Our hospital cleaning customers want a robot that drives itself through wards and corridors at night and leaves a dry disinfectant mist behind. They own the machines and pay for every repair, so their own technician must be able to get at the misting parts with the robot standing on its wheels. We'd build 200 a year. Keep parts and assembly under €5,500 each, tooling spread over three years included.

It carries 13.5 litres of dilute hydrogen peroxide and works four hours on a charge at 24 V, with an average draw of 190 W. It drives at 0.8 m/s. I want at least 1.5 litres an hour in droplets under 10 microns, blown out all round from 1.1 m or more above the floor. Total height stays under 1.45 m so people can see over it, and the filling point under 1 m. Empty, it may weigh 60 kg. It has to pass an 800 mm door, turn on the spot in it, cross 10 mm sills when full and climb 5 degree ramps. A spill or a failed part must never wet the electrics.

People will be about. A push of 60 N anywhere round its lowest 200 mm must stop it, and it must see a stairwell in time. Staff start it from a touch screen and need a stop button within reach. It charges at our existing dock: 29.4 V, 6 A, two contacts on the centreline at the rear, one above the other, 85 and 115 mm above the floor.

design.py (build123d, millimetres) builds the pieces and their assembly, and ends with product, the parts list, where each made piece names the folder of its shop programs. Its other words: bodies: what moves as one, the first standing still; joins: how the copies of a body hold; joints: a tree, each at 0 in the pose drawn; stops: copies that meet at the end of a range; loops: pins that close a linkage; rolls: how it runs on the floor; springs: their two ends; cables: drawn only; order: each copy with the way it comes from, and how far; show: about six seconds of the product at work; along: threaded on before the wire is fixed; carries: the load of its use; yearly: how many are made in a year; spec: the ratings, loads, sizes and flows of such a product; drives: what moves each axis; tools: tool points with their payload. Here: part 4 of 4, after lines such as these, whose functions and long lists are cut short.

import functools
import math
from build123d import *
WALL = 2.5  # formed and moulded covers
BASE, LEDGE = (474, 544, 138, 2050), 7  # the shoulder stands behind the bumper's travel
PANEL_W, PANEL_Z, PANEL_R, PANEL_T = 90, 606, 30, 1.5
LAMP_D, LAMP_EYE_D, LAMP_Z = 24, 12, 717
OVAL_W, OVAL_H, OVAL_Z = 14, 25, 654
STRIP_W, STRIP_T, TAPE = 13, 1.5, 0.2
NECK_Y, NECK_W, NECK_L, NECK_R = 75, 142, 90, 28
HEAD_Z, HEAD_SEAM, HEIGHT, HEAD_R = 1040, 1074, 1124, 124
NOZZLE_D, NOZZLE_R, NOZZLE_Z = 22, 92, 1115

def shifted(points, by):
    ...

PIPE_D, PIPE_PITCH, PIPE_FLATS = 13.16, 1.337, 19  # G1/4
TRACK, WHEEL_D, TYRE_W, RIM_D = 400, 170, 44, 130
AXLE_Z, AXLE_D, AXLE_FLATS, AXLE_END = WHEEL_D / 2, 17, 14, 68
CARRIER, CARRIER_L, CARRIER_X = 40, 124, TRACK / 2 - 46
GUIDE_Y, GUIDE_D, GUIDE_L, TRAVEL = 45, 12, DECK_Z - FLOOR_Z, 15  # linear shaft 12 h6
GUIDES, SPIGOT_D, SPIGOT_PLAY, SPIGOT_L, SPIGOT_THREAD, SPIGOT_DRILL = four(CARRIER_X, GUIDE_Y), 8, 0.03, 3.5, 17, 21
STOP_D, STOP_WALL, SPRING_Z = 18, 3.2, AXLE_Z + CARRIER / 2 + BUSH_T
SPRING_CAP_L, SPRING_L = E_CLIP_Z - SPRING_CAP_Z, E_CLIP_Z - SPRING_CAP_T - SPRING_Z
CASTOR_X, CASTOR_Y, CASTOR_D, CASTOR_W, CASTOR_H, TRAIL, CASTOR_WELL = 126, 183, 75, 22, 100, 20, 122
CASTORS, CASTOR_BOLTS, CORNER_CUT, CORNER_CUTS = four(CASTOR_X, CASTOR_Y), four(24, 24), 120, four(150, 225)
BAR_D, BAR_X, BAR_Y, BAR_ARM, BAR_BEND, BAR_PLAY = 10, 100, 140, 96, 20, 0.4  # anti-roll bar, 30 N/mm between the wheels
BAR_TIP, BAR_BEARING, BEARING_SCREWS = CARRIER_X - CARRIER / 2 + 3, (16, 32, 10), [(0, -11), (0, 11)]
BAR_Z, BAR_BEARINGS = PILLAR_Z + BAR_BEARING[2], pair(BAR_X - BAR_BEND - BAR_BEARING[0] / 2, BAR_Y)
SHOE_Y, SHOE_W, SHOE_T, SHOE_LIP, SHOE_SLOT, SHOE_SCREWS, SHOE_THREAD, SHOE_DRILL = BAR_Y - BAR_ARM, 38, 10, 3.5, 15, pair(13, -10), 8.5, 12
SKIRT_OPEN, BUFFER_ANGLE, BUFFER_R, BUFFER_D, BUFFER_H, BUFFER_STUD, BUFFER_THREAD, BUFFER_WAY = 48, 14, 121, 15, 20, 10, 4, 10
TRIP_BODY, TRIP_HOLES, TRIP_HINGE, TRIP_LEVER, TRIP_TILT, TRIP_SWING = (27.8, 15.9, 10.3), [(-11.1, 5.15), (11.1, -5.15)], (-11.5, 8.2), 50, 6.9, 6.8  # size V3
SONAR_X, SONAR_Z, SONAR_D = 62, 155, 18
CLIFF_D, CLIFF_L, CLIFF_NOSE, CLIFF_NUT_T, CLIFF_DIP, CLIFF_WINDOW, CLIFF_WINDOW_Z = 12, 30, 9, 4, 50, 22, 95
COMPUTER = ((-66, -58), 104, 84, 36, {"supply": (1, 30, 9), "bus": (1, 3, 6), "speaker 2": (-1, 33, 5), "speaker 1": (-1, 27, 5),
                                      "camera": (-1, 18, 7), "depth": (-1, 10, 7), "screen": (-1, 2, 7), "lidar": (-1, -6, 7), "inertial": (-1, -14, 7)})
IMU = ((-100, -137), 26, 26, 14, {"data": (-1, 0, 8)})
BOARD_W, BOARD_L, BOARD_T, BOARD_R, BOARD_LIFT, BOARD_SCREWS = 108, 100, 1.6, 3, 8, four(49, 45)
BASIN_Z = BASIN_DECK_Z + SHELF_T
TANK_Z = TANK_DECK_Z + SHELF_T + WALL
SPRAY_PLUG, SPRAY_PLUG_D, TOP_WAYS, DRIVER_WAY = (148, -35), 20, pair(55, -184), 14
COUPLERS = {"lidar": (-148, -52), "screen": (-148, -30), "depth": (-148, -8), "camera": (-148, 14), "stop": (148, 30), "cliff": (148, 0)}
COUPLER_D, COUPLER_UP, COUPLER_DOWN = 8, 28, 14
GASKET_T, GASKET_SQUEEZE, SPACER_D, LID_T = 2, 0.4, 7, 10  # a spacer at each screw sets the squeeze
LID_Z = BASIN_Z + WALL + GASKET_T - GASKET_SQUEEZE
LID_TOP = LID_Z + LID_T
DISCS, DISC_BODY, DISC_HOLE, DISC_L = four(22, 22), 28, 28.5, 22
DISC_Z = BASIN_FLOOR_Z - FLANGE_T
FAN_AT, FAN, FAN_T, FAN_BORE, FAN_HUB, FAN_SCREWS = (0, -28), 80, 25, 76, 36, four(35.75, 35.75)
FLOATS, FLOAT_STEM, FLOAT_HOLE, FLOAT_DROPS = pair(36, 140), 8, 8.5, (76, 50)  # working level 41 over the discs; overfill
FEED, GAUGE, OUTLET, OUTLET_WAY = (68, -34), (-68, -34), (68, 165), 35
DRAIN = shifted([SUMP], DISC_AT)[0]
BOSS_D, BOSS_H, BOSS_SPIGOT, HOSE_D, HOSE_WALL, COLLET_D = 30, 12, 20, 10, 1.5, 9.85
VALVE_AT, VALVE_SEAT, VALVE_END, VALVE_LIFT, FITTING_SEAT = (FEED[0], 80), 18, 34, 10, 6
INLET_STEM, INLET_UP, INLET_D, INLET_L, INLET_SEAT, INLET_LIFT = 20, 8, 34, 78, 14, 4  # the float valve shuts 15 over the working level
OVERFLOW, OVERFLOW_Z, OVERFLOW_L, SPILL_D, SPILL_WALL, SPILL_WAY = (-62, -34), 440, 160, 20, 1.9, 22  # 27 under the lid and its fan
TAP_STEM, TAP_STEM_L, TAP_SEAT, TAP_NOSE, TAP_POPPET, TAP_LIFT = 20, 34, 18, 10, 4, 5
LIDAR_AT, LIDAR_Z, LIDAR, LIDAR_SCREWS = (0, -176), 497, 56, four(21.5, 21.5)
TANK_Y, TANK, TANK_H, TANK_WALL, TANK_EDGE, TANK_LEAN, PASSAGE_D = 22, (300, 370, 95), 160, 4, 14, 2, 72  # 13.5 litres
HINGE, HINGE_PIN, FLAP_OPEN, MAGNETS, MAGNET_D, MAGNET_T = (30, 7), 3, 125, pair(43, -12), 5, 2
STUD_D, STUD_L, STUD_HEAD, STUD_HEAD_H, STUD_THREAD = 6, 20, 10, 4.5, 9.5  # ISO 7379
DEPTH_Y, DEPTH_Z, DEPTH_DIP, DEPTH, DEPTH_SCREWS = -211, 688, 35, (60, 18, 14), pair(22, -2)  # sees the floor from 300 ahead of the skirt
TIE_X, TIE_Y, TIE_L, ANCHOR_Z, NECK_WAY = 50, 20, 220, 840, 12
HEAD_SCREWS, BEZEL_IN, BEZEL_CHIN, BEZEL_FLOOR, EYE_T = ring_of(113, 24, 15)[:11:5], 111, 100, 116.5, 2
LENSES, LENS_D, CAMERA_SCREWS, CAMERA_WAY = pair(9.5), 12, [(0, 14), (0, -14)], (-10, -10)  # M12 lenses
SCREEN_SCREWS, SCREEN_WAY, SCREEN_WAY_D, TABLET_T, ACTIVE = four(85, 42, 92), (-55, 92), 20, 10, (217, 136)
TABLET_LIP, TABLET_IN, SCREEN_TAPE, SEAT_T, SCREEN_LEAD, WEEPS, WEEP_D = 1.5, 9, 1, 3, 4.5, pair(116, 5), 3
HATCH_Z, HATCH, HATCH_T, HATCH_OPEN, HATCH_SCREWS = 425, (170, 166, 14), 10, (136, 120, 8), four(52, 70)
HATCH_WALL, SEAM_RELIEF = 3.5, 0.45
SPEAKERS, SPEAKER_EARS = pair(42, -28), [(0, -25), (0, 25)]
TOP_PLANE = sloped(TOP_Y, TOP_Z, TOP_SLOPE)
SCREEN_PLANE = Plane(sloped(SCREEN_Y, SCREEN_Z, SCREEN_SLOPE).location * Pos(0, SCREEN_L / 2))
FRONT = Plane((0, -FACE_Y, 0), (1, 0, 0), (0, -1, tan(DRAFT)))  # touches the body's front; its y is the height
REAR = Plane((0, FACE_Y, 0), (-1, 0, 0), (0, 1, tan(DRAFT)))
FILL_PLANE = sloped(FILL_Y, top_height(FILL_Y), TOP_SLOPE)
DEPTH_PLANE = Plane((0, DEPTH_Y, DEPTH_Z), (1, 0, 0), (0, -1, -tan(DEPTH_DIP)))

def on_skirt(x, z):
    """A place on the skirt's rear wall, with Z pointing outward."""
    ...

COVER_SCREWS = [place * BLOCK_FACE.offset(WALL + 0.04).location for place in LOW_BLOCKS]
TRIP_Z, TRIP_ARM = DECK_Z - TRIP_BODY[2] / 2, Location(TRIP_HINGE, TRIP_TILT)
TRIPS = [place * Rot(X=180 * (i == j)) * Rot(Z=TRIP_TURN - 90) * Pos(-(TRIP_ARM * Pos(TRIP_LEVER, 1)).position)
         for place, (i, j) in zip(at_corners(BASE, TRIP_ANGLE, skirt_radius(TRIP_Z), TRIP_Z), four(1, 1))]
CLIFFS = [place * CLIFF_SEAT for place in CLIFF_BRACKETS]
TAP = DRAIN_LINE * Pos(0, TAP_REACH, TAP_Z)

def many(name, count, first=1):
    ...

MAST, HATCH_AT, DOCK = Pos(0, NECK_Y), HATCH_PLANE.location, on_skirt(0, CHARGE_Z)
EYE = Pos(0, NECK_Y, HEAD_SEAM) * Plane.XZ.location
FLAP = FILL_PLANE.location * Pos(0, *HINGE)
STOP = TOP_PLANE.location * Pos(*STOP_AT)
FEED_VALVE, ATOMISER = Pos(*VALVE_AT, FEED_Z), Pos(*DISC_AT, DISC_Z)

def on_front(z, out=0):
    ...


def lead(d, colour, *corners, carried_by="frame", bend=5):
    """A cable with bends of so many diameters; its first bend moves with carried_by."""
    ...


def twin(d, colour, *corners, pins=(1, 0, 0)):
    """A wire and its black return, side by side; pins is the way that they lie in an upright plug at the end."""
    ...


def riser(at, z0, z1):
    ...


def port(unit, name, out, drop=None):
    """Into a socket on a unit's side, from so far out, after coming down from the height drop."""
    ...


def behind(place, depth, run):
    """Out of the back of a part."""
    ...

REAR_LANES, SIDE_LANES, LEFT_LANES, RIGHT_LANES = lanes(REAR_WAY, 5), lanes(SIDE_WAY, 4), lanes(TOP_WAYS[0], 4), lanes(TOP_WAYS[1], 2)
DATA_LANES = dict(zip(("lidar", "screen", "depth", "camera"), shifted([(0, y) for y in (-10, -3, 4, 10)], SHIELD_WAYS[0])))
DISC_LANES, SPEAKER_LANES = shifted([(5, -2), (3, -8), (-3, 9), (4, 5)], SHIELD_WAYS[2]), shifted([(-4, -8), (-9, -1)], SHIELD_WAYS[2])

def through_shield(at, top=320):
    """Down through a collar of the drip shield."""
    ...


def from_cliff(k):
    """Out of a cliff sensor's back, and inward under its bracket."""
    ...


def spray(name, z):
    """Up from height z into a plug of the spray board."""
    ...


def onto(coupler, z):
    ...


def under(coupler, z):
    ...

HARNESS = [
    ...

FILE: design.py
    # spray board: each unit has a plug of its own, and each lead rises to it
    lead(7, "grey", *riser(SPRAY_PLUG, BASIN_Z + 32, 548), (42, 125, 548), *spray("trunk", 548)),
    twin(1.4, "red", *behind(Pos(*FAN_AT, LID_TOP + FAN_T / 2) * Rot(Y=90), FAN / 2 - 0.2, 28), *spray("fan", 510)),
    twin(1.6, "blue", *behind(FEED_VALVE * Plane.YZ.location, -48, -12), (105, 110, 535), (85, 185, 560), (-15, 185, 560), *spray("valve", 560)),
    lead(2.5, "grey", *riser(GAUGE, TANK_Z - BOSS_H - 16, 556), *spray("gauge", 556)),
    *[twin(1.4, "grey", *riser(at, LID_TOP + 8, 505), *spray(name, 535)) for at, name in zip(FLOATS, ("level", "overfill"))],
    twin(1.4, "white", *behind(on_front(LAMP_Z, TAPE + PANEL_T), 22, 18), *riser(LEFT_LANES[1], LAMP_Z, 604), (-40, 110, 596), (-12, 135, 590), *spray("lamp", 590)),
    twin(1.4, "white", *behind(on_front(OVAL_Z, -WALL), 8, 18), *riser(LEFT_LANES[0], OVAL_Z, 598), (-44, 110, 590), *spray("status", 590)),
    twin(1.4, "white", *behind(on_front(476, TAPE), 3, 30), (-30, -125, 486), (-105, -100, 496), (-105, 140, 550), *spray("bar", 550)),
    *[lead(2.5, "grey", *from_cliff(k), (110 + 10 * k, -100, 573), *riser(shifted([COUPLERS["cliff"]], (2.6 * k - 1.3, 0))[0], 573, BASIN_Z + COUPLER_UP)) for k in (0, 1)],
    # computer; the leads of the upper body part at couplers, and are long enough to be threaded while it hangs over the tank
    lead(3.5, "black", *behind(Pos(*LIDAR_AT, LIDAR_Z + 11) * Rot(X=90), LIDAR / 2, 23), (-100, -90, 512), *onto("lidar", 512)),
    lead(SCREEN_LEAD, "black", *behind(TOP_PLANE.location * Pos(*SCREEN_WAY), -25, 47), *riser(LEFT_LANES[3], 800, 552), (-108, -95, 552), *onto("screen", 552), bend=3.2),
    lead(3.5, "black", *behind(DEPTH_PLANE.location * Pos(12, 0, -DEPTH[2] / 2) * Rot(X=-90), DEPTH[1] / 2, 22), *riser(RIGHT_LANES[1], 662, 584), (-95, -75, 584), *onto("depth", 584)),
    lead(3.5, "black", *behind(EYE * Pos(*CAMERA_WAY), -BEZEL_IN, 15), (-48, 30, HEAD_Z + 18), *riser((-TIE_X, NECK_Y), HEAD_Z + 18, 807), (-30, -50, 807),
         *riser(RIGHT_LANES[0], 799, 590), (-90, -62, 590), *onto("camera", 590)),
    *[lead(SCREEN_LEAD if name == "screen" else 3.5, "black", *under(name, 400), *through_shield(lane), *port(COMPUTER, name, 24)) for name, lane in DATA_LANES.items()],
    *[twin(1.4, "white", *behind(HATCH_AT * Pos(*at, HATCH_T - HATCH_WALL), 15, 26 - 10 * k), (-80 - 4 * k, 192 + 6 * k, 392), (-118 - 5 * k, 125, 385), (-122 - 5 * k, 62, 375),
           *through_shield(SPEAKER_LANES[k], 350), *port(COMPUTER, f"speaker {k + 1}", 24)) for k, at in enumerate(SPEAKERS)],
    lead(3, "black", *port(IMU, "data", 17)[::-1], *port(COMPUTER, "inertial", 12)),
]


# ---- Product
UP, DOWN, LEFT, RIGHT, AHEAD, BEHIND = (0, 0, 1), (0, 0, -1), (-1, 0, 0), (1, 0, 0), (0, -1, 0), (0, 1, 0)
WHITE, BLACK, POWDER, NATURAL = "#eef0f4 plastic", "#0b0b0e plastic", "black paint", "#e6e4da plastic"
HUB = "6.5 inch hub servo motor 24 V 200 W, 6 N m, with tyre, two sealed 6003 bearings, Hall sensors and 1024-line encoder"
CASTOR = "swivel castor, top plate 60 x 60, 75 x 22 polyurethane, 60 kg"
DISC = "ultrasonic atomising transducer 1.7 MHz 25 W, 20 mm glass-coated disc, 0.45 L/h, M28 bulkhead"
BLOWER = "waterproof fan with brushless motor, 80 x 80 x 25, 24 V 3 W, 64 m3/h, IP68"
VALVE = "solenoid valve 2/2, PP and FKM, 10 mm push-in at both ends, with foot, 24 V 5 W, IP65, direct acting, closed at rest, with hand override"
FLOAT_VALVE = "upright float valve, PP and FKM, G1/4 inlet with strainer, M20 bulkhead"
ELBOW = "swivel push-in elbow G1/4, 10 mm tube, PP and FKM"
DRAIN_TAP = "self-closing drain coupling, PP and FKM, 10 mm push-in, M20 bulkhead, sprung poppet opened by a twist-lock hose insert"
TRIP = "V3 microswitch with a plain 50 mm lever and gold contacts, 30 V 0.1 A"
STOP_BUTTON = "emergency stop switch 22 mm, yellow collar, 40 mm mushroom, twist release, 2 NC 10 A, IP65"
SWITCH = "sealed latching power switch 22 mm, 36 V 10 A, IP67"
LAMP = "panel indicator lamp 22 mm, LED, 24 V DC, red, full lens"
SCREEN = "10.1 inch touch screen 1280 x 800 with interface computer and microphones, 12 V 8 W"
PLUG = "circular connector, 20 mm panel socket with keyed plug, 12 pins, 3 A, IP67"
COUPLER = "circular connector, M8 panel socket with keyed plug, 4 pins, 3 A, IP67"


def made(name, material, finish):
    return {name: {"folder": name.lower().replace(" ", "_"), "material": material, "finish": finish}}


def bought(name, sold_as, material, finish, grams, *threads, **more):
    return {name: {"bought": sold_as, "material": material, "finish": finish, "grams": grams, "threads": list(threads), **more}}


def standard(sold_as, *names, **more):
    return {name: {"bought": sold_as, **more} for name in names}


def thread(male, d, pitch, z0, z1, at=(0, 0)):
    return {"male": male, "d": d, "pitch": pitch, "from": [*at, z0], "to": [*at, z1]}


def put(copies, way=None, travel=40):
    return {"put": [copies] if isinstance(copies, str) else copies, **({"from": list(way), "travel": travel} if way else {})}


def group(name, *steps):
    return {"group": name, "steps": list(steps)}


def joint(name, kind, on, moves, at, axis, **more):
    return {"name": name, "type": kind, "on": on, "moves": moves, "at": list(at), "axis": list(axis), **more}


def hub_fixed(k):
    return [f"Hub stator-{k}", f"Hub encoder-{k}", *many("Hub bearing inner", 2, 2 * k - 1)]


def hub_turning(k):
    return [f"Hub rotor-{k}", f"Hub magnets-{k}", f"Hub cover-{k}", f"Tyre-{k}", *many("Hub bearing outer", 2, 2 * k - 1)]


def bush_screws(k):
    return many("Bush screw", 4, 4 * k - 3) + many("Bush screw", 4, 4 * k + 5)


def sealed(name, k, way):
    """A G1/4 fitting with its O-ring, screwed in from that side."""
    return [group(f"port {k}", put(name), put(f"Port seal-{k}", -Vector(way))), put(f"@port {k}", way)]


def cliff_unit(k):
    beam = Plane(CLIFFS[k - 1]).z_dir
    return [group(f"cliff {k}", put(f"Cliff sensor-{k}"), put(f"Cliff nut-{2 * k}", -beam), put(f"Cliff bracket-{k}", beam, 12), put(f"Cliff nut-{2 * k - 1}", beam)),
            put(f"@cliff {k}", DOWN), put(many("Cliff washer", 2, 2 * k - 1), DOWN, 100), put(many("Cliff screw", 2, 2 * k - 1), DOWN, 100)]


SIDES = [(1, "left", -1), (2, "right", 1)]
OUT_FRONT, OUT_REAR, OUT_DOCK, OUT_TAP = FRONT.z_dir, REAR.z_dir, Plane(DOCK).z_dir, Plane(TAP).y_dir

product = {
    "name": "Mist disinfection robot",
    "yearly": 200,
    "pieces": {
        **made("Base plate", "mild steel S235", POWDER),
        **made("Castor bridge", "mild steel S235", POWDER),
        **made("Chassis deck", "mild steel S235", POWDER),
        **made("Battery tray", "mild steel S235", POWDER),
        **made("Battery strap", "mild steel S235", POWDER),
        **made("Tank strap", "mild steel S235", POWDER),
        **made("Lidar bracket", "mild steel S235", POWDER),
        **made("Tap bracket", "mild steel S235", POWDER),
        **made("Cliff bracket", "mild steel S235", POWDER),
        **made("Roll bar", "steel C45", "zinc steel"),
        **made("Bar bearing", "PA12", NATURAL),
        **made("Bar shoe", "PA12", NATURAL),
        **made("Axle cap", "mild steel S235", "zinc steel"),
        **made("Wheel carrier", "aluminium 6061-T6", "aluminium"),
        **made("Guide post", "hardened shaft steel", "steel"),
        **made("Spring cap", "aluminium 6061-T6", "aluminium"),
        **made("End stop", "rubber NR", "black rubber"),
        **made("Wheel spring", "spring steel", "blackened steel"),
        **made("Chassis pillar", "aluminium 6063-T6", "aluminium"),
        **made("Frame post", "aluminium 6063-T6", "aluminium"),
        **made("Upper post", "aluminium 6063-T6", "aluminium"),
        **made("Basin deck", "aluminium 5052-H32", "aluminium"),
        **made("Tank deck", "aluminium 5052-H32", "aluminium"),
        **made("Strap pad", "foam", "black foam"),
        **made("Charge block", "PA12", BLACK),
        **made("Charge contact", "copper", "nickel"),
        **made("Power board", "FR4", "green"),
        **made("Control board", "FR4", "green"),
        **made("Spray board", "FR4", "green"),
        **made("Drip shield", "PP", NATURAL),
        **made("Down pipe", "PP", NATURAL),
        **made("Post sleeve", "PP", NATURAL),
        **made("Cable collar", "PP", NATURAL),
        **made("Overflow pipe", "PP", NATURAL),
        **made("Dip sleeve", "PP", NATURAL),
        **made("Basin", "PP", NATURAL),
        **made("Basin gasket", "rubber EPDM", "black rubber"),
        **made("Transducer flange", "PP", NATURAL),
        **made("Transducer plate", "stainless steel 316", "stainless steel"),
        **made("Drain boss", "stainless steel 316", "stainless steel"),
        **made("Basin lid", "PP", NATURAL),
        **made("Baffle", "PP", NATURAL),
        **made("Mist socket", "PP", NATURAL),
        **made("Mist tube", "PVC", "grey plastic"),
        **made("Feed tube", "HDPE", NATURAL),
        **made("Drain tube", "HDPE", NATURAL),
        **made("Tank", "HDPE", NATURAL),
        **made("Tank boss", "HDPE", NATURAL),
        **made("Manifold pan", "PP", NATURAL),
        **made("Manifold lid", "PP", NATURAL),
        **made("Manifold pad", "foam", "black foam"),
        **made("Nozzle", "PP", "#5c6070 plastic"),
        **made("Skirt", "ABS", WHITE),
        **made("Skirt block", "PA12", NATURAL),
        **made("Black trim", "acrylic", BLACK),
        **made("Light band", "acrylic", "#6ff2f0 plastic"),
        **made("Lower body left", "ABS", WHITE),
        **made("Lower body right", "ABS", WHITE),
        **made("Lower block", "PA12", NATURAL),
        **made("Side fork", "PA12", NATURAL),
        **made("Front fork", "PA12", NATURAL),
        **made("Upper block", "PA12", NATURAL),
        **made("Panel pad", "PA12", NATURAL),
        **made("Light strip", "acrylic", "#07242c plastic"),
        **made("Latch block", "PA12", "#e4d8d6 plastic"),
        **made("Rear panel", "ABS", WHITE),
        **made("Waist band", "PC", BLACK),
        **made("Upper body", "ABS", WHITE),
        **made("Sensor panel", "PC", BLACK),
        **made("Oval lens", "acrylic", "#bdf6fa plastic"),
        **made("Depth mount", "PA12", NATURAL),
        **made("Level window", "acrylic", "clear"),
        **made("Screen housing", "ABS", WHITE),
        **made("Screen seat", "ABS", WHITE),
        **made("Screen gasket", "foam", "black foam"),
        **made("Filler funnel", "PA12", WHITE),
        **made("Filler lid", "PA12", WHITE),
        **made("Neck collar", "ABS", WHITE),
        **made("Neck", "ABS", WHITE),
        **made("Neck plate", "aluminium 5052-H32", "aluminium"),
        **made("Head plate", "aluminium 5052-H32", "aluminium"),
        **made("Neck anchor", "PA12", NATURAL),
        **made("Head bowl", "ABS", WHITE),
        **made("Head crown", "ABS", WHITE),
        **made("Crown catch", "PA12", NATURAL),
        **made("Camera bezel", "PA12", WHITE),
        **made("Camera window", "acrylic", BLACK),
        **bought("Hub stator", HUB, "steel", "steel", 1250),
        **bought("Hub encoder", HUB, "FR4", "green", 15),
        **bought("Hub rotor", HUB, "aluminium with a steel ring", "aluminium", 900),
        **bought("Hub magnets", HUB, "neodymium", "nickel", 180),
        **bought("Hub cover", HUB, "aluminium", "aluminium", 130),
        **bought("Hub bearing inner", HUB, "steel", "steel", 14),
        **bought("Hub bearing outer", HUB, "steel", "steel", 26),
        **bought("Tyre", HUB, "rubber", "black rubber", 500),
        **bought("Castor plate", CASTOR, "zinc steel", "zinc steel", 86),
        **bought("Castor fork", CASTOR, "zinc steel", "zinc steel", 115),
        **bought("Castor wheel", CASTOR, "polyurethane on nylon", "grey plastic", 65),
        **bought("Guide bush", "linear ball bush 12 x 21 x 57, long, with square flange and seals, 657 N", "bearing steel", "steel", 110),
        **bought("Battery", "lithium-ion battery pack 7S 24 V 35 Ah, 40 A, with protection board and thermistor", "ABS", "blue plastic", 5200),
        **bought("Battery plug", "XT60 plug, keyed, 60 A peak", "PA6", "yellow plastic", 4),
        **bought("Motor driver", "dual hub motor servo driver 24 V, 2 x 15 A, 30 A peak, RS485, with short-circuit braking", "aluminium", POWDER, 430),
        **bought("Computer", "fanless navigation computer 12 V 15 W, with audio amplifier", "aluminium", "aluminium", 520),
        **bought("Atomiser driver", "four-channel 1.7 MHz atomiser driver 24 V 5 A", "aluminium", "aluminium", 320),
        **bought("Converter", "DC-DC converter 24 V to 12 V 5 A", "aluminium", "aluminium", 140),
        **bought("Atomiser converter", "regulated buck-boost DC-DC converter 24 V 6 A, input 18 to 36 V and 50 V surge", "aluminium", "aluminium", 230),
        **bought("Inertial unit", "six-axis inertial unit 5 V, USB", "aluminium", POWDER, 20),
        **bought("Lidar", "single-plane lidar 12 m, 5 V 2 W", "PC", BLACK, 110, *[thread(False, 3, 0.5, 0, 8, at) for at in LIDAR_SCREWS]),
        **bought("Ultrasonic sensor", "ultrasonic range sensor 2.5 m, 5 V, M18 x 1 with a flange", "PBT", BLACK, 12, thread(True, SONAR_D, 1, 0, -17)),
        **bought("Docking sensor", "infrared docking receiver 5 V, M18 x 1 with a flange", "PC", BLACK, 8, thread(True, SONAR_D, 1, 0, -17)),
        **bought("Sensor nut", "sensor lock nut M18 x 1", "PA6", BLACK, 1, thread(False, SONAR_D, 1, 0, 4)),
        **bought("Cliff sensor", "infrared time-of-flight range sensor 1.2 m, 3 degree beam, 100 Hz, 5 V, M12 x 1", "PC", BLACK, 7, thread(True, CLIFF_D, 1, CLIFF_NOSE, CLIFF_NOSE - CLIFF_L)),
        **bought("Cliff nut", "sensor lock nut M12 x 1", "PA6", BLACK, 0.6, thread(False, CLIFF_D, 1, 0, CLIFF_NUT_T)),
        **bought("Bumper switch", TRIP, "PBT", BLACK, 6.1),
        **bought("Bumper lever", TRIP, "stainless steel 304", "stainless steel", 1),
        **bought("Skirt buffer", "rubber buffer mount 15 x 20 M4, stud 10 mm and tapped hole, 40 Shore A", "rubber NR", "black rubber", 9,
                 thread(True, 4, 0.7, 0, -BUFFER_STUD), thread(False, 4, 0.7, BUFFER_H, BUFFER_H - BUFFER_THREAD)),
        **bought("Depth camera", "time-of-flight depth camera 940 nm, 72 x 55 degrees, 4 m, USB 5 V 2.5 W", "aluminium", POWDER, 30,
                 *[thread(False, 3, 0.5, -DEPTH[2], 5 - DEPTH[2], at) for at in DEPTH_SCREWS]),
        **bought("Camera", "USB camera module with two M12 lenses, 5 V 1.5 W", "FR4", "#342a6e plastic", 18),
        **bought("Screen frame", SCREEN, "PC", "#16171c plastic", 380),
        **bought("Screen panel", SCREEN, "glass", "#1c8fe0 plastic", 170),
        **bought("Speaker", "enclosed loudspeaker 40 x 40, 4 ohm, 3 W", "ABS", BLACK, 35),
        **bought("LED ring", "LED tape 5 mm, cyan, 24 V 5 W", "PET", "#6ff2f0 plastic", 25),
        **bought("LED bar", "potted LED bar 158 x 7, cyan, 24 V 1 W, IP67", "PC", "#6ff2f0 plastic", 6),
        **bought("Status LED", "LED module 12 mm, ice blue, 24 V 0.3 W", "PC", "white plastic", 3),
        **bought("Red lamp", LAMP, "PC", "#d8283c plastic", 14, thread(True, 22, 1, 0, -20)),
        **bought("Red lamp nut", LAMP, "PA6", BLACK, 1, thread(False, 22, 1, 0, 3)),
        **bought("Stop button body", STOP_BUTTON, "PA6", "yellow plastic", 14, thread(True, 22, 1.5, -0.5, -13)),
        **bought("Stop button head", STOP_BUTTON, "PA6", "red plastic", 14),
        **bought("Stop button nut", STOP_BUTTON, "PA6", "grey plastic", 4, thread(False, 22, 1.5, 0, 6)),
        **bought("Stop button contacts", STOP_BUTTON, "PA6", "grey plastic", 28),
        **bought("Power switch", SWITCH, "stainless steel", "stainless steel", 32, thread(True, 22, 1, 0, -22)),
        **bought("Power switch nut", SWITCH, "brass", "nickel", 4, thread(False, 22, 1, 0, 3)),
        **bought("Spray connector", PLUG, "zinc", "nickel", 45, thread(True, SPRAY_PLUG_D, 1, 0, -16)),
        **bought("Spray connector nut", PLUG, "brass", "nickel", 4, thread(False, SPRAY_PLUG_D, 1, 0, 3)),
        **bought("Lead coupler", COUPLER, "brass", "nickel", 12, thread(True, COUPLER_D, 0.5, 0, -COUPLER_DOWN)),
        **bought("Coupler nut", COUPLER, "brass", "nickel", 1.4, thread(False, COUPLER_D, 0.5, 0, 3)),
        **bought("Transducer", DISC, "PP", "dark grey plastic", 30, thread(True, DISC_BODY, 1.5, 0, -DISC_L)),
        **bought("Ceramic disc", DISC, "ceramic", "white", 3),
        **bought("Transducer nut", DISC, "PP", "dark grey plastic", 3, thread(False, DISC_BODY, 1.5, 0, 6)),
        **bought("Fan frame", BLOWER, "PBT", BLACK, 55),
        **bought("Fan rotor", BLOWER, "PBT", "dark grey plastic", 35),
        **bought("Valve body", VALVE, "PP", "white plastic", 105),
        **bought("Valve plunger", VALVE, "stainless steel 316", "stainless steel", 15),
        **bought("Float valve body", FLOAT_VALVE, "PP", "white plastic", 20,
                 thread(True, INLET_STEM, 1.5, 0, LID_T + INLET_UP), thread(False, PIPE_D, PIPE_PITCH, LID_T + INLET_UP, LID_T + INLET_UP - 10)),
        **bought("Float valve float", FLOAT_VALVE, "PP", "white plastic", 9),
        **bought("Float valve nut", FLOAT_VALVE, "PP", "white plastic", 1.5, thread(False, INLET_STEM, 1.5, 0, 6)),
        **bought("Drain elbow", ELBOW, "PP", "white plastic", 9, thread(True, PIPE_D, PIPE_PITCH, 0, 7)),
        **bought("Feed elbow", ELBOW, "PP", "white plastic", 9, thread(True, PIPE_D, PIPE_PITCH, 0, 7)),
        **bought("Feed hose", "soft polyethylene hose 10 x 7 for push-in fittings, 160 long", "LDPE", NATURAL, 6, flexible=True),
        **bought("Tap body", DRAIN_TAP, "PP", "white plastic", 12, {"male": True, "d": TAP_STEM, "pitch": 1.5, "from": [0, 0, 0], "to": [0, -TAP_STEM_L, 0]}),
        **bought("Tap plug", DRAIN_TAP, "PP", "grey plastic", 0.3),
        **bought("Tap nut", DRAIN_TAP, "PP", "white plastic", 1, thread(False, TAP_STEM, 1.5, 0, 5)),
        **bought("Level float", "float switch, PP, M8 stem 76 long, reed contact 0.5 A", "PP", "white plastic", 14, thread(True, 8, 1.25, 0, LID_T + 8)),
        **bought("Overfill float", "float switch, PP, M8 stem 50 long, reed contact 0.5 A", "PP", "white plastic", 12, thread(True, 8, 1.25, 0, LID_T + 8)),
        **bought("Tank level sensor", "optical level sensor G1/4, 5 V", "PPSU", "white plastic", 12, thread(True, PIPE_D, PIPE_PITCH, 0, 10)),
        **bought("Feed fitting", "push-in fitting G1/4, 10 mm tube, straight, PP and FKM", "PP", "white plastic", 6, thread(True, PIPE_D, PIPE_PITCH, 0, 8)),
        **bought("Board standoff", "brass board pillar M3 x 8 with 5 mm stud", "brass", "brass", 1.7,
                 thread(True, 3, 0.5, 0, -5), thread(False, 3, 0.5, BOARD_LIFT, BOARD_LIFT - 6)),
        **bought("Cover stud", "shoulder screw 6 x 20, M5, ISO 7379, 12.9", "steel", "blackened steel", 8.4, thread(True, 5, 0.8, 0, -STUD_THREAD)),
        **bought("Stud sleeve", "spacer sleeve 6.2 x 10 x 16", "PA6", BLACK, 0.9),
        **bought("Guide screw", "hex flange bolt M5 x 16, class 8.8, zinc plated, DIN 6921", "steel, class 8.8", "zinc steel", 4.9, thread(True, 5, 0.8, 0, -16)),
        **bought("Transducer screw", "knurled thumb screw M4 x 10, with collar, head 16 x 9.5", "stainless steel", "stainless steel", 8.5, thread(True, 4, 0.7, 0, -10)),
        **bought("Cable clip", "nylon P-clip 6 mm, 10 wide, M4, black", "PA6", BLACK, 0.65),
        **bought("Ring terminal", "crimp ring terminal M3, red, 0.5-1.5 mm2", "copper, tinned", "tin", 0.42),
        **bought("Terminal sleeve", "crimp ring terminal M3, red, 0.5-1.5 mm2", "pvc", "red plastic", 0.08),
        **bought("Contact sleeve", "spacer sleeve 3.2 x 6 x 10, tinned brass", "brass", "tin", 1.7),
        **bought("Contact washer", "large washer M3, ISO 7093, 3.2 x 9 x 0.8, tinned brass", "brass", "tin", 0.38),
        **bought("Lock washer", "spring lock washer M3, DIN 127 B, 3.1 x 6.2 x 0.8", "spring steel", "zinc steel", 0.11),
        **bought("Gasket spacer", "spacer sleeve 4.3 x 7 x 1.6", "stainless steel 316", "stainless steel", 0.3),
        **bought("Deck grommet", "rubber grommet for a 24 mm hole, 24 x 18, 4 mm panel", "rubber", "black rubber", 3),
        **bought("Frame grommet", "rubber grommet for a 24 mm hole, 24 x 18, 6 mm panel", "rubber", "black rubber", 4),
        **bought("Screen grommet", "sealing grommet for a 20 mm hole, 5 mm panel, 4.5 mm cable, EPDM", "rubber EPDM", "black rubber", 3.5),
        **bought("Filler grommet", "tank grommet for a 40 mm hole and a 32 mm spout, EPDM", "rubber EPDM", "black rubber", 6),
        **standard("ORING 63x3", "Tube seal", material="rubber FKM"),
        **standard("ORING 32x2", "Transducer seal", material="rubber FKM"),
        **standard("ORING 110x3", "Flange seal", material="rubber FKM"),
        **standard("ORING 13x1.5", "Port seal", material="rubber FKM"),
        **standard("ISO4762 M5x8", "Bridge screw"),
        **standard("ISO4762 M6x14", "Castor screw"),
        **standard("ISO4762 M6x16", "Pillar screw", "Deck screw", "Post screw"),
        **standard("ISO4762 M6x25", "Axle screw"),
        **standard("ISO4762 M4x6", "Battery screw"),
        **standard("ISO10642 M5x10", "Tray screw"),
        **standard("ISO4762 M4x8", "Skirt screw", "Cliff screw", "Bracket screw"),
        **standard("ISO4762 M4x8", "Tap screw", material="stainless steel 316"),
        **standard("ISO4762 M4x10", "Bush screw", "Lower body screw"),
        **standard("ISO7380 M4x10", "Cover screw", material="stainless steel 316"),
        **standard("ISO4762 M4x12", "Strap screw", "Clip screw"),
        **standard("ISO4762 M4x12", "Valve screw", material="stainless steel 316"),
        **standard("ISO4762 M4x16", "Upper body screw", "Shoe screw"),
        **standard("ISO4762 M4x20", "Lid screw", material="stainless steel 316"),
        **standard("ISO4762 M4x30", "Bearing screw"),
        **standard("ISO4762 M4x35", "Fan screw", material="stainless steel 316"),
        **standard("ISO4762 M3x6", "Unit screw", "Board screw", "Depth screw"),
        **standard("ISO4762 M3x8", "Lidar screw"),
        **standard("ISO4762 M3x14", "Switch screw"),
        **standard("ISO10642 M6x20", "Tank deck screw"),
        **standard("ISO10642 M3x20", "Contact screw", material="stainless steel 316"),
        **standard("TAPPING 3.5x13", "Panel screw", "Screen screw"),
        **standard("TAPPING 2.9x9.5", "Head screw"),
        **standard("TAPPING 2.2x6.5", "Speaker screw", "Camera screw"),
        **standard("ISO7040 M6", "Castor nut"),
        **standard("ISO10511 M4", "Tie nut", "Clip nut", "Bearing nut"),
        **standard("ISO10511 M3", "Contact nut"),
        **standard("ISO7089 M4", "Lid washer", "Skirt washer", "Bearing washer", "Cliff washer", material="stainless steel 316"),
        **standard("DIN6799 9", "Cap clip"),
        **standard("MAGNET 5x2", "Lid magnet"),
        **standard("ISO4035 M8", "Float nut", material="stainless steel 316"),
        **standard("INSERT M4x8", "Block insert", "Flange insert", "Skirt insert"),
        **standard(f"ROD M4x{TIE_L}", "Tie rod"),
        **standard("ISO2338 3x60", "Hinge pin", material="stainless steel 316"),
    },
    "bodies": {
        "frame": ["Base plate-1"],
        **{f"{side} carrier": [f"Wheel carrier-{k}", f"Axle cap-{k}", *many("Axle screw", 4, 4 * k - 3), f"Guide bush-{k}", f"Guide bush-{k + 2}", *bush_screws(k), *hub_fixed(k),
                               f"Bar shoe-{k}", *many("Shoe screw", 2, 2 * k - 1)] for k, side, _ in SIDES},
        **{f"{side} wheel": hub_turning(k) for k, side, _ in SIDES},
        **{f"castor fork {k}": [f"Castor fork-{k}"] for k in range(1, 5)},
        **{f"castor wheel {k}": [f"Castor wheel-{k}"] for k in range(1, 5)},
        "roll bar": ["Roll bar-1"],
        **{f"bumper lever {k}": [f"Bumper lever-{k}"] for k in range(1, 5)},
        "fan rotor": ["Fan rotor-1"],
        "feed plunger": ["Valve plunger-1"],
        "valve float": ["Float valve float-1"],
        "drain plug": ["Tap plug-1"],
        "filler lid": ["Filler lid-1", *many("Lid magnet", 2, 3)],
        "stop button": ["Stop button head-1"],
    },
    "joins": [  # screws into metal take medium thread-locker
        *[[f"End stop-{n}", f"Guide post-{(n - 1) % 4 + 1}", "press"] for n in range(1, 9)],  # rubber stretched over the post
        *[[f"Hub stator-{k}", f"Axle cap-{k}", "clamp"] for k in (1, 2)],
        ["Battery plug-1", "Battery-1", "press"],  # held by its sprung contacts; drawn as a tight socket
        ["Drain boss-1", "Transducer plate-1", "weld"],  # TIG, all round
        # spin and hot-gas welds in PP and HDPE
        *[[name, "Drip shield-1", "weld"] for name in many("Post sleeve", 4) + many("Cable collar", 4)],
        ["Baffle-1", "Basin lid-1", "weld"], ["Mist socket-1", "Basin lid-1", "weld"],
        ["Mist socket-2", "Manifold pan-1", "weld"], ["Manifold lid-1", "Manifold pan-1", "weld"],
        *[[nozzle, "Manifold lid-1", "weld"] for nozzle in many("Nozzle", 4)],
        ["Transducer flange-1", "Basin-1", "weld"], ["Overflow pipe-1", "Basin-1", "weld"], ["Dip sleeve-1", "Basin lid-1", "weld"], ["Down pipe-1", "Drip shield-1", "weld"],
        *[[boss, "Tank-1", "weld"] for boss in many("Tank boss", 2)],
        # the toothed collets of the push-in ports hold these tubes; drawn as tight bores
        ["Feed hose-1", "Feed fitting-1", "press"], ["Feed hose-1", "Valve body-1", "press"],
        ["Feed tube-1", "Feed elbow-1", "press"], ["Feed tube-1", "Valve body-1", "press"], ["Drain tube-1", "Drain elbow-1", "press"], ["Drain tube-1", "Tap body-1", "press"],
        *[["Mist tube-1", seal, "press"] for seal in many("Tube seal", 2)],  # gripped by the squeezed O-rings
        ["Strap pad-1", "Battery strap-1", "glue"], ["Strap pad-2", "Tank strap-1", "glue"], *[[pad, "Head crown-1", "glue"] for pad in many("Manifold pad", 4)],  # self-adhesive foam
        # methacrylate adhesive inside the covers, acrylic tape outside
        *[[name, f"Lower body {side}-1", "glue"] for k, side, _ in SIDES for name in (*many("Side fork", 2, 2 * k - 1), f"Front fork-{k}")],
        *[[f"Panel pad-{n}", "Lower body right-1" if n % 2 else "Lower body left-1", "glue"] for n in range(1, 5)],
        *[[block, "Upper body-1", "glue"] for block in many("Upper block", 4)],
        *[[block, "Skirt-1", "glue"] for block in many("Skirt block", 4)],
        *[[f"Block insert-{n}", block, "press"] for n, block in enumerate(many("Upper block", 4) + 2 * many("Lower block", 2), 1)],  # knurled and set hot
        *[[name, "Transducer flange-1", "press"] for name in many("Flange insert", 6)],
        *[[f"Skirt insert-{n}", f"Skirt block-{n}", "press"] for n in range(1, 5)],
        *[[f"Lid magnet-{n}", "Filler funnel-1" if n < 3 else "Filler lid-1", "glue"] for n in range(1, 5)],
        ["Neck plate-1", "Upper body-1", "glue"],  # its holes are wide, for the rods pass it at a slant
        ["Depth mount-1", "Upper body-1", "glue"], ["Level window-1", "Upper body-1", "glue"],
        ["Neck collar-1", "Upper body-1", "glue"], ["Screen housing-1", "Upper body-1", "glue"], ["Charge block-1", "Skirt-1", "glue"],  # bedded in sealant all round, so that a spill stays outside
        ["Light band-1", "Black trim-1", "glue"],  # acrylic cement
        ["Black trim-1", "Chassis deck-1", "rests"],  # by its weight, inside the skirt's rim and captive under the forks
        ["LED ring-1", "Light band-1", "glue"], ["LED bar-1", "Light strip-1", "glue"],
        ["Light strip-1", "Lower body left-1", "glue"],  # it only laps the right half, which comes off for service
        *[["Latch block-1", f"Lower body {side}-1", "snap"] for _, side, _ in SIDES],
        ["Sensor panel-1", "Upper body-1", "glue"], ["Oval lens-1", "Upper body-1", "glue"], ["Status LED-1", "Upper body-1", "glue"],
        ["Screen seat-1", "Screen housing-1", "glue"], ["Screen gasket-1", "Screen seat-1", "glue"], ["Screen gasket-1", "Screen frame-1", "glue"],
        ["Screen frame-1", "Screen housing-1", "glue"], ["Filler funnel-1", "Upper body-1", "glue"], ["Hinge pin-1", "Filler funnel-1", "glue"],
        ["Camera bezel-1", "Head bowl-1", "glue"], ["Camera window-1", "Camera bezel-1", "glue"],
        *[[catch, other, how] for catch in many("Crown catch", 2) for other, how in (("Head crown-1", "glue"), ("Camera bezel-1", "snap"))],
    ],

    "joints": [
        *[joint(f"{side} suspension", "slide", "frame", f"{side} carrier", (s * CARRIER_X, -GUIDE_Y, AXLE_Z), UP, range=[-TRAVEL, TRAVEL])
          for _, side, s in SIDES],  # a wheel follows dips in the floor as well as sills
        *[joint(f"{side} wheel", "hinge", f"{side} carrier", f"{side} wheel", (s * TRACK / 2, 0, AXLE_Z), RIGHT) for _, side, s in SIDES],
        *[joint(f"castor swivel {k}", "hinge", "frame", f"castor fork {k}", (x, y, CASTOR_H - 8), UP) for k, (x, y) in enumerate(CASTORS, 1)],
        *[joint(f"castor roll {k}", "hinge", f"castor fork {k}", f"castor wheel {k}", (x, y + TRAIL, CASTOR_D / 2), RIGHT) for k, (x, y) in enumerate(CASTORS, 1)],
        joint("roll bar", "hinge", "frame", "roll bar", (0, BAR_Y, BAR_Z), RIGHT),
        *[joint(f"bumper switch {k}", "hinge", "frame", f"bumper lever {k}", (place * TRIP_ARM).position, -Plane(place).z_dir, range=[0, TRIP_SWING]) for k, place in enumerate(TRIPS, 1)],
        joint("blower", "hinge", "frame", "fan rotor", (*FAN_AT, LID_TOP + 10), UP),
        joint("feed valve", "slide", "frame", "feed plunger", FEED_VALVE.position, RIGHT, range=[0, VALVE_LIFT]),
        joint("float valve", "slide", "frame", "valve float", (*FEED, LID_Z - INLET_L / 2), UP, range=[0, INLET_LIFT], holds_by="load"),
        joint("drain valve", "slide", "frame", "drain plug", TAP.position, -OUT_TAP, range=[0, TAP_LIFT]),
        joint("filler lid", "hinge", "frame", "filler lid", FLAP.position, LEFT, range=[0, FLAP_OPEN], holds_by="hand"),
        joint("stop button", "slide", "frame", "stop button", STOP.position, -TOP_PLANE.z_dir, range=[0, 5]),
    ],
    "loops": [{"between": [f"{side} carrier", "roll bar"], "type": "slot", "at": [s * (BAR_TIP - SHOE_T / 2), SHOE_Y, BAR_Z], "axis": RIGHT, "along": BEHIND} for _, side, s in SIDES],
    "stops": [
        *[{"joint": f"{side} suspension", "at": TRAVEL, "between": [f"Guide bush-{k}", f"End stop-{k}"]} for k, side, _ in SIDES],
        *[{"joint": f"{side} suspension", "at": -TRAVEL, "between": [f"Guide bush-{k}", f"End stop-{k + 4}"]} for k, side, _ in SIDES],
        *[{"joint": "filler lid", "at": angle, "between": ["Filler lid-1", "Filler funnel-1"]} for angle in (0, FLAP_OPEN)],
    ],
    "springs": [{"copy": f"Wheel spring-{k}", "from": ["left carrier" if x < 0 else "right carrier", [x, y, SPRING_Z]], "to": ["frame", [x, y, SPRING_Z + SPRING_L]]} for k, (x, y) in enumerate(GUIDES, 1)],
    "drives": [
        *[{"joint": f"{side} wheel", "by": [f"Hub stator-{k}", f"Hub rotor-{k}"], "rated": 6, "peak": 15, "speed": 540} for k, side, _ in SIDES],  # 0.8 m/s
        {"joint": "blower", "by": ["Fan frame-1", "Fan rotor-1"], "rated": 0.005, "peak": 0.01, "speed": 18000},
        {"joint": "feed valve", "by": ["Valve body-1", "Valve plunger-1"], "rated": 4, "peak": 8, "speed": 300},
    ],
    "tools": [{"on": "Tank-1", "at": [0, TANK_Y, TANK_Z + TANK_H / 2], "payload_kg": 13.5}],
    "carries": [{"on": ["Tank-1"], "newtons": 135}],
    "rolls": {"along": AHEAD, "wheels": [*[[f"{side} wheel", f"Tyre-{k}"] for k, side, _ in SIDES], *[[f"castor roll {k}", f"Castor wheel-{k}"] for k in range(1, 5)]]},
    # Rails:
    #   Battery, 7S 35 Ah, 21 to 29.4 V, 40 A; main fuse 40 A and a surge clamp on the power board. Dock 29.4 V 6 A through diodes and a 10 A fuse.
    #   Drives, switched by the 40 A stop relay after a precharge: motor driver 17 A rated and 30 A peak, atomiser converter 3.7 to 5.2 A (fuse 7.5 A).
    #   24 V 6 A from the atomiser converter (18 to 36 V in, 50 V surge): atomiser driver 4.2 A, the same on a full pack and an empty one.
    #   Logic, through the power switch (fuse 5 A): relay coil, control board 1 A, converter.
    #   12 V 5 A from the converter: computer and screen. 5 V 2 A from the computer's USB ports: lidar, both cameras, inertial unit.
    #   24 V 0.8 A from the control board's converter (18 to 36 V in): fan, feed valve, lamps, LED bar and LED ring.
    #   5 V 0.5 A from the control board's regulator (9 to 72 V in): its controller, the bumper loops, tank, cliff, ultrasonic and docking sensors.
    # Loads:
    #   stop button: one NC contact feeds the relay's coil and the precharge, the other the enable inputs of both drivers; either one stops wheels and mist.
    #   hub motors with Halls and encoders: motor driver (RS485 from the control board), each by its axle lead.
    #     It brakes them electrically, and shorts their windings when it loses its enable or its supply; there is no parking brake.
    #   bumper: 3 mm of travel opens an NC lever switch, at about 45 N on the light band or the skirt's upper part, but nearly 80 N at 85 mm and not at all near the floor; the control board stops the wheels on an open loop, be it a push or a broken wire.
    #   cliff sensors: from 0.8 m/s, with 0.1 s of delay and a ramp of 1.2 m/s2, it stops in 347 of the 475 mm; it reverses at 0.15 m/s, and stops in 25 mm.
    #   four transducers: atomiser driver, enabled by the control board while the level float is up.
    #   fan, feed valve, floats, tank sensor, lamps, LED bar: control board, through the spray connector and the spray board.
    #   LED ring, cliff, ultrasonic and docking sensors: control board. Lidar, cameras and speakers: computer.
    # Plugs at the control board: JST PH for the cliff sensors, JST XH for the other leads; only the bumper's has five ways.
    # The spray board is potted and takes sealed plugs; the eight in a row are at most 10 wide.
    "cables": [cable for run in HARNESS for cable in run],
    "order": [
        put("Base plate-1"),
        *[step for k in (1, 2) for step in (
            group(f"bridge {k}",
                  put(f"Castor bridge-{k}"),
                  put(many("Chassis pillar", 2, 2 * k - 1), UP), put(many("Pillar screw", 2, 2 * k - 1), DOWN, 90),
                  *[put([f"Castor plate-{n}", f"Castor fork-{n}", f"Castor wheel-{n}"], DOWN, 100) for n in (2 * k - 1, 2 * k)],
                  put(many("Castor screw", 8, 8 * k - 7), DOWN, 110), put(many("Castor nut", 8, 8 * k - 7), UP)),
            put(f"@bridge {k}", UP, 100))],
        put(many("Bridge screw", 8), UP, 180),
        put(many("Guide post", 4), UP), put(many("Guide screw", 4), DOWN), put(many("End stop", 4, 5), UP, 180),
        *[step for k, side, _ in SIDES for step in (
            group(f"{side} drive", put(f"Wheel carrier-{k}"), put([f"Guide bush-{k}", f"Guide bush-{k + 2}"], UP, 60), put(bush_screws(k), UP)),
            put(f"@{side} drive", UP, 200))],
        put(many("End stop", 4), UP, 100), put(many("Wheel spring", 4), UP, 100), put(many("Spring cap", 4), UP, 100), put(many("Cap clip", 4), LEFT, 20),
        put(many("Bar bearing", 2), UP), group("roll bar", put("Roll bar-1"), put("Bar shoe-1", LEFT), put("Bar shoe-2", RIGHT)), put("@roll bar", UP, 140),
        put(many("Shoe screw", 2), RIGHT), put(many("Shoe screw", 2, 3), LEFT),
        put(many("Bar bearing", 2, 3), UP), put(many("Bearing washer", 4), UP), put(many("Bearing screw", 4), UP, 110), put(many("Bearing nut", 4), DOWN, 30),
        # each motor's lead is laid in its clip while the chassis is open
        *[step for k, _, _ in SIDES for step in (put(hub_fixed(k) + hub_turning(k), DOWN, 180), put(f"Axle cap-{k}", DOWN, 90), put(many("Axle screw", 4, 4 * k - 3), DOWN, 100))],
        put(many("Cable clip", 2), UP), put(many("Clip screw", 2), UP, 110), put(many("Clip nut", 2), DOWN, 100),
        group("chassis deck",
              put("Chassis deck-1"), put(many("Deck grommet", 5), UP), *cliff_unit(3), *cliff_unit(4),
              *[put([f"Bumper switch-{k}", f"Bumper lever-{k}"], DOWN) for k in range(1, 5)], put(many("Switch screw", 8), DOWN),
              put(["Motor driver-1", "Computer-1", "Atomiser driver-1", "Converter-1", "Atomiser converter-1", "Inertial unit-1"], UP), put(many("Unit screw", 24), UP, 50),
              put(many("Board standoff", 8), UP, 50), put(["Power board-1", "Control board-1"], UP), put(many("Board screw", 8), UP),
              put(many("Frame post", 4), UP, 100), put(many("Post screw", 4), DOWN)),
        put("@chassis deck", UP, 80), put(many("Deck screw", 4), UP, 290), put(many("Guide screw", 4, 5), UP, 290),
        group("light band", put("Black trim-1"), put("Light band-1", UP), put("LED ring-1", UP)), put("@light band", UP, 280),
        put(many("Stud sleeve", 6), UP), put(many("Cover stud", 6), UP),
        *[step for k, side, _ in SIDES for step in (
            group(f"{side} block", put(f"Lower block-{k}"), put(f"Block insert-{k + 4}", DOWN), put(f"Block insert-{k + 6}", Plane(COVER_SCREWS[k - 1]).z_dir)),
            put(f"@{side} block", UP))],
        put(many("Lower body screw", 2), DOWN, 220),
        group("battery",
              put("Battery tray-1"), put("Battery-1", UP), put("Strap pad-1", UP), put("Battery strap-1", UP, 150), put(many("Battery screw", 2), UP, 150),
              put("Battery plug-1", LEFT)),
        put("@battery", DOWN, 170), put(many("Tray screw", 4), DOWN),
        group("skirt",
              put("Skirt-1"), put(many("Skirt block", 4), UP, 50), put(many("Skirt insert", 4), UP), put(many("Skirt buffer", 4), UP),
              put("Charge block-1", OUT_DOCK), put(many("Contact sleeve", 4), OUT_DOCK), put(many("Charge contact", 2), OUT_DOCK), put(many("Contact screw", 4), OUT_DOCK),
              put(many("Contact washer", 4), -OUT_DOCK), put(many("Ring terminal", 2) + many("Terminal sleeve", 2), -OUT_DOCK),
              put(many("Lock washer", 4), -OUT_DOCK), put(many("Contact nut", 4), -OUT_DOCK),
              put("Docking sensor-1", OUT_DOCK), put("Sensor nut-3", -OUT_DOCK),
              *[put(f"{name}-{k}", way * Plane(on_skirt(s * SONAR_X, SONAR_Z)).z_dir) for k, _, s in SIDES for name, way in (("Ultrasonic sensor", 1), ("Sensor nut", -1))]),
        put("@skirt", DOWN, 210), put(many("Skirt washer", 4), UP), put(many("Skirt screw", 4), UP),
        # motors, battery, dock and sensors are plugged in from above, and the base is driven, before the drip shield covers the deck
        group("drip shield", put("Drip shield-1"), put("Down pipe-1", DOWN), put(many("Post sleeve", 4), UP, 100), put(many("Cable collar", 4), UP)), put("@drip shield", UP, 450),
        group("basin deck",
              put("Basin deck-1"), put("Spray connector-1", UP), put("Spray connector nut-1", DOWN),
              put(many("Lead coupler", 6), UP), put(many("Coupler nut", 6), DOWN),
              put(many("Upper post", 4), UP), put(many("Post screw", 4, 5), DOWN),
              group("basin",
                    put("Basin-1"), put("Overflow pipe-1", DOWN, 90),
                    put("Transducer flange-1", DOWN, 90), put(many("Flange insert", 6), DOWN, 90), put("Flange seal-1", DOWN, 90),
                    group("transducers",
                          put("Transducer plate-1"), put("Drain boss-1", DOWN), put(many("Transducer seal", 4), UP),
                          *[put([f"Transducer-{k}", f"Ceramic disc-{k}"], UP) for k in range(1, 5)], put(many("Transducer nut", 4), DOWN)),
                    put("@transducers", DOWN, 80), put(many("Transducer screw", 6), DOWN, 80), *sealed("Drain elbow-1", 1, DOWN)),
              put("@basin", UP, 400), put("Drain tube-1", OUT_TAP, 170),
              group("tap", put("Tap bracket-1"), put(["Tap body-1", "Tap plug-1"], OUT_TAP), put("Tap nut-1", -OUT_TAP)),
              put("@tap", OUT_TAP), put(many("Tap screw", 2), DOWN, 180)),
        put("@basin deck", UP, 200), put(many("Post screw", 4, 9), UP, 190),
        put("Basin gasket-1", UP, 170), put(many("Gasket spacer", 10), UP, 170),
        group("basin lid",
              put("Basin lid-1"), put("Baffle-1", DOWN), put("Dip sleeve-1", DOWN, 70), put("Mist socket-1", UP), put("Tube seal-1", UP),
              put(["Level float-1", "Overfill float-1"], DOWN, 120), put(many("Float nut", 2), UP),
              put(["Float valve body-1", "Float valve float-1"], DOWN, 120), put("Float valve nut-1", UP), *sealed("Feed elbow-1", 2, UP),
              put("Feed tube-1", BEHIND), put(["Valve body-1", "Valve plunger-1"], BEHIND, 160), put(many("Valve screw", 2), UP),
              put(["Fan frame-1", "Fan rotor-1"], UP), put(many("Fan screw", 4), UP, 50)),
        put("@basin lid", UP, 300), put(many("Lid washer", 10), UP, 180), put(many("Lid screw", 10), UP, 180),
        group("lidar", put("Lidar bracket-1"), put("Lidar-1", UP), put(many("Lidar screw", 4), DOWN, 50)),
        put("@lidar", UP, 170), put(many("Bracket screw", 4), UP, 170),
        group("tank deck",
              put("Tank deck-1"), put(many("Frame grommet", 2), UP), *cliff_unit(1), *cliff_unit(2),
              put(many("Board standoff", 4, 9), DOWN), put("Spray board-1", DOWN), put(many("Board screw", 4, 9), DOWN)),
        put("@tank deck", UP, 100), put(many("Tank deck screw", 4), UP), put("Waist band-1", UP, 140),
        group("tank",
              put("Tank-1"), put(many("Tank boss", 2), DOWN), put("Filler grommet-1", UP), *sealed("Feed fitting-1", 3, DOWN), *sealed("Tank level sensor-1", 4, DOWN)),
        # the hose is bent into its two ports from the rear, in full view under the waist band
        put("@tank", UP, 100), put("Feed hose-1", (0, 1, -0.7)),
        group("tank strap", put("Tank strap-1"), put("Strap pad-2", DOWN, 180)), put("@tank strap", UP, 180), put(many("Strap screw", 2), UP, 190),
        # all leads of the upper body are laid in it on the bench; the camera's goes up the neck with the tie rods and waits in the bowl
        group("upper body",
              put("Upper body-1"), put(many("Upper block", 4), DOWN, 140), put(many("Block insert", 4), DOWN, 140),
              put("Sensor panel-1", OUT_FRONT), put("Oval lens-1", OUT_FRONT), put("Red lamp-1", OUT_FRONT),
              put(["Red lamp nut-1", "Status LED-1"], -OUT_FRONT),
              group("depth camera", put("Depth mount-1"), put("Depth camera-1", DEPTH_PLANE.z_dir), put(many("Depth screw", 2), -DEPTH_PLANE.z_dir)),
              put("@depth camera", -OUT_FRONT), put("Level window-1", OUT_REAR),
              put(["Stop button body-1", "Stop button head-1"], TOP_PLANE.z_dir), put("Stop button nut-1", -TOP_PLANE.z_dir), put("Stop button contacts-1", -TOP_PLANE.z_dir),
              put("Screen housing-1", TOP_PLANE.z_dir), put(many("Screen screw", 4), -TOP_PLANE.z_dir, 300),
              put("Screen grommet-1", TOP_PLANE.z_dir),
              group("screen", put(["Screen frame-1", "Screen panel-1"]), put("Screen gasket-1", -SCREEN_PLANE.z_dir), put("Screen seat-1", -SCREEN_PLANE.z_dir)),
              put("@screen", SCREEN_PLANE.z_dir),
              put("Filler funnel-1", UP, 120), put(many("Lid magnet", 2), FILL_PLANE.z_dir),
              group("filler lid", put("Filler lid-1"), put(many("Lid magnet", 2, 3), -FILL_PLANE.z_dir)), put("@filler lid", FILL_PLANE.z_dir), put("Hinge pin-1", RIGHT, 70),
              put("Neck collar-1", UP, 60), put("Neck-1", UP), put("Head bowl-1", UP), put("Head plate-1", UP), put("Neck plate-1", DOWN, 340),
              put(many("Tie rod", 4), UP, 430), put(many("Tie nut", 4, 5), UP), put(many("Neck anchor", 2), DOWN, 340), put(many("Tie nut", 4), DOWN, 320)),
        put("@upper body", UP, 280), put(many("Upper body screw", 4), DOWN, 140),
        group("camera", put("Camera bezel-1"), put("Camera-1", AHEAD), put(many("Camera screw", 2), AHEAD), put("Camera window-1", AHEAD)),
        put("@camera", UP),
        put("Mist tube-1", UP, 830),
        group("manifold",
              put("Manifold pan-1"), put("Mist socket-2", DOWN), put("Manifold lid-1", UP), put(many("Nozzle", 4), UP), put("Tube seal-2", DOWN)),
        put("@manifold", UP, 70),
        group("crown", put("Head crown-1"), put(many("Manifold pad", 4) + many("Crown catch", 2), DOWN, 60)), put("@crown", UP, 60), put(many("Head screw", 3), DOWN, 60),
        # the LED bar is plugged in through the open right side; for service the right half slides off after the latch block and three screws at the rear
        *[step for k, side, s in SIDES for step in (
            group(f"lower body {side}",
                  put(f"Lower body {side}-1"), put([*many("Side fork", 2, 2 * k - 1), f"Front fork-{k}"], DOWN), put([f"Panel pad-{3 - k}", f"Panel pad-{5 - k}"], -OUT_REAR)),
            put(f"@lower body {side}", (s, 0, 0), 260), put(f"Cover screw-{k}", Plane(COVER_SCREWS[k - 1]).z_dir),
            *[group("light strip", put("Light strip-1"), put("LED bar-1", -OUT_FRONT)), put("@light strip", OUT_FRONT, 70)] * (k == 1))],
        put("Latch block-1", OUT_FRONT, 70),
        group("rear panel",
              put("Rear panel-1"), put("Power switch-1", OUT_REAR), put("Power switch nut-1", -OUT_REAR), put(many("Speaker", 2), -OUT_REAR), put(many("Speaker screw", 4), -OUT_REAR)),
        put("@rear panel", OUT_REAR, 100), put(many("Panel screw", 4), OUT_REAR, 70),
    ],
    "show": [
        {"move": {"filler lid": 100}, "seconds": 0.7},
        {"move": {"filler lid": 0, "feed valve": VALVE_LIFT}, "seconds": 0.7},
        {"light": True, "move": {"blower": 720, "feed valve": 0}, "seconds": 0.5},
        {"move": {"roll": 500, "blower": 3600}, "seconds": 1.8, "steady": True},
        {"move": {"roll": 600, "blower": 4320, "left suspension": 10}, "seconds": 0.4, "steady": True},
        {"move": {"roll": 700, "blower": 5040, "left suspension": 0}, "seconds": 0.4, "steady": True},
        {"move": {"roll": 1000, "blower": 7200}, "seconds": 1.2, "steady": True},
    ],
    "spec": {
        "size": [BASE[0], None, HEIGHT],
        "grams": 53000,
        "volts": 24, "watts": 190, "run_hours": 4,
        "flows": [
            {"of": "water", "bar": 0.04, "in": [*OUTLET, TANK_Z - 1], "out": [*FEED, LID_Z + 5], "open": {"feed valve": VALVE_LIFT}, "shut": {"feed valve": 0}, "bore": 5},
            {"of": "water", "bar": 0.04, "in": [*OUTLET, TANK_Z - 1], "out": [FEED[0], FEED[1] + INLET_D / 2 - 1, LID_Z - INLET_SEAT + 2],
             "open": {"feed valve": VALVE_LIFT, "float valve": 0}, "shut": {"feed valve": VALVE_LIFT, "float valve": INLET_LIFT}, "bore": 3},
            {"of": "water", "bar": 0.01, "in": [*DRAIN, DISC_Z - 2], "out": list(TAP.position + OUT_TAP * (TAP_NOSE - 3)), "open": {"drain valve": TAP_LIFT}, "shut": {"drain valve": 0}, "bore": 5},
            {"of": "water", "bar": 0.001, "in": [*OVERFLOW, OVERFLOW_Z - 3], "out": [*OVERFLOW, OVERFLOW_Z - OVERFLOW_L + 3], "bore": 15},
            {"of": "air", "bar": 0.001, "in": [FAN_AT[0] + 20, FAN_AT[1] + 20, LID_Z + 5], "out": [NOZZLE_R, NECK_Y, NOZZLE_Z - 3], "bore": 10},
        ],
    },
}
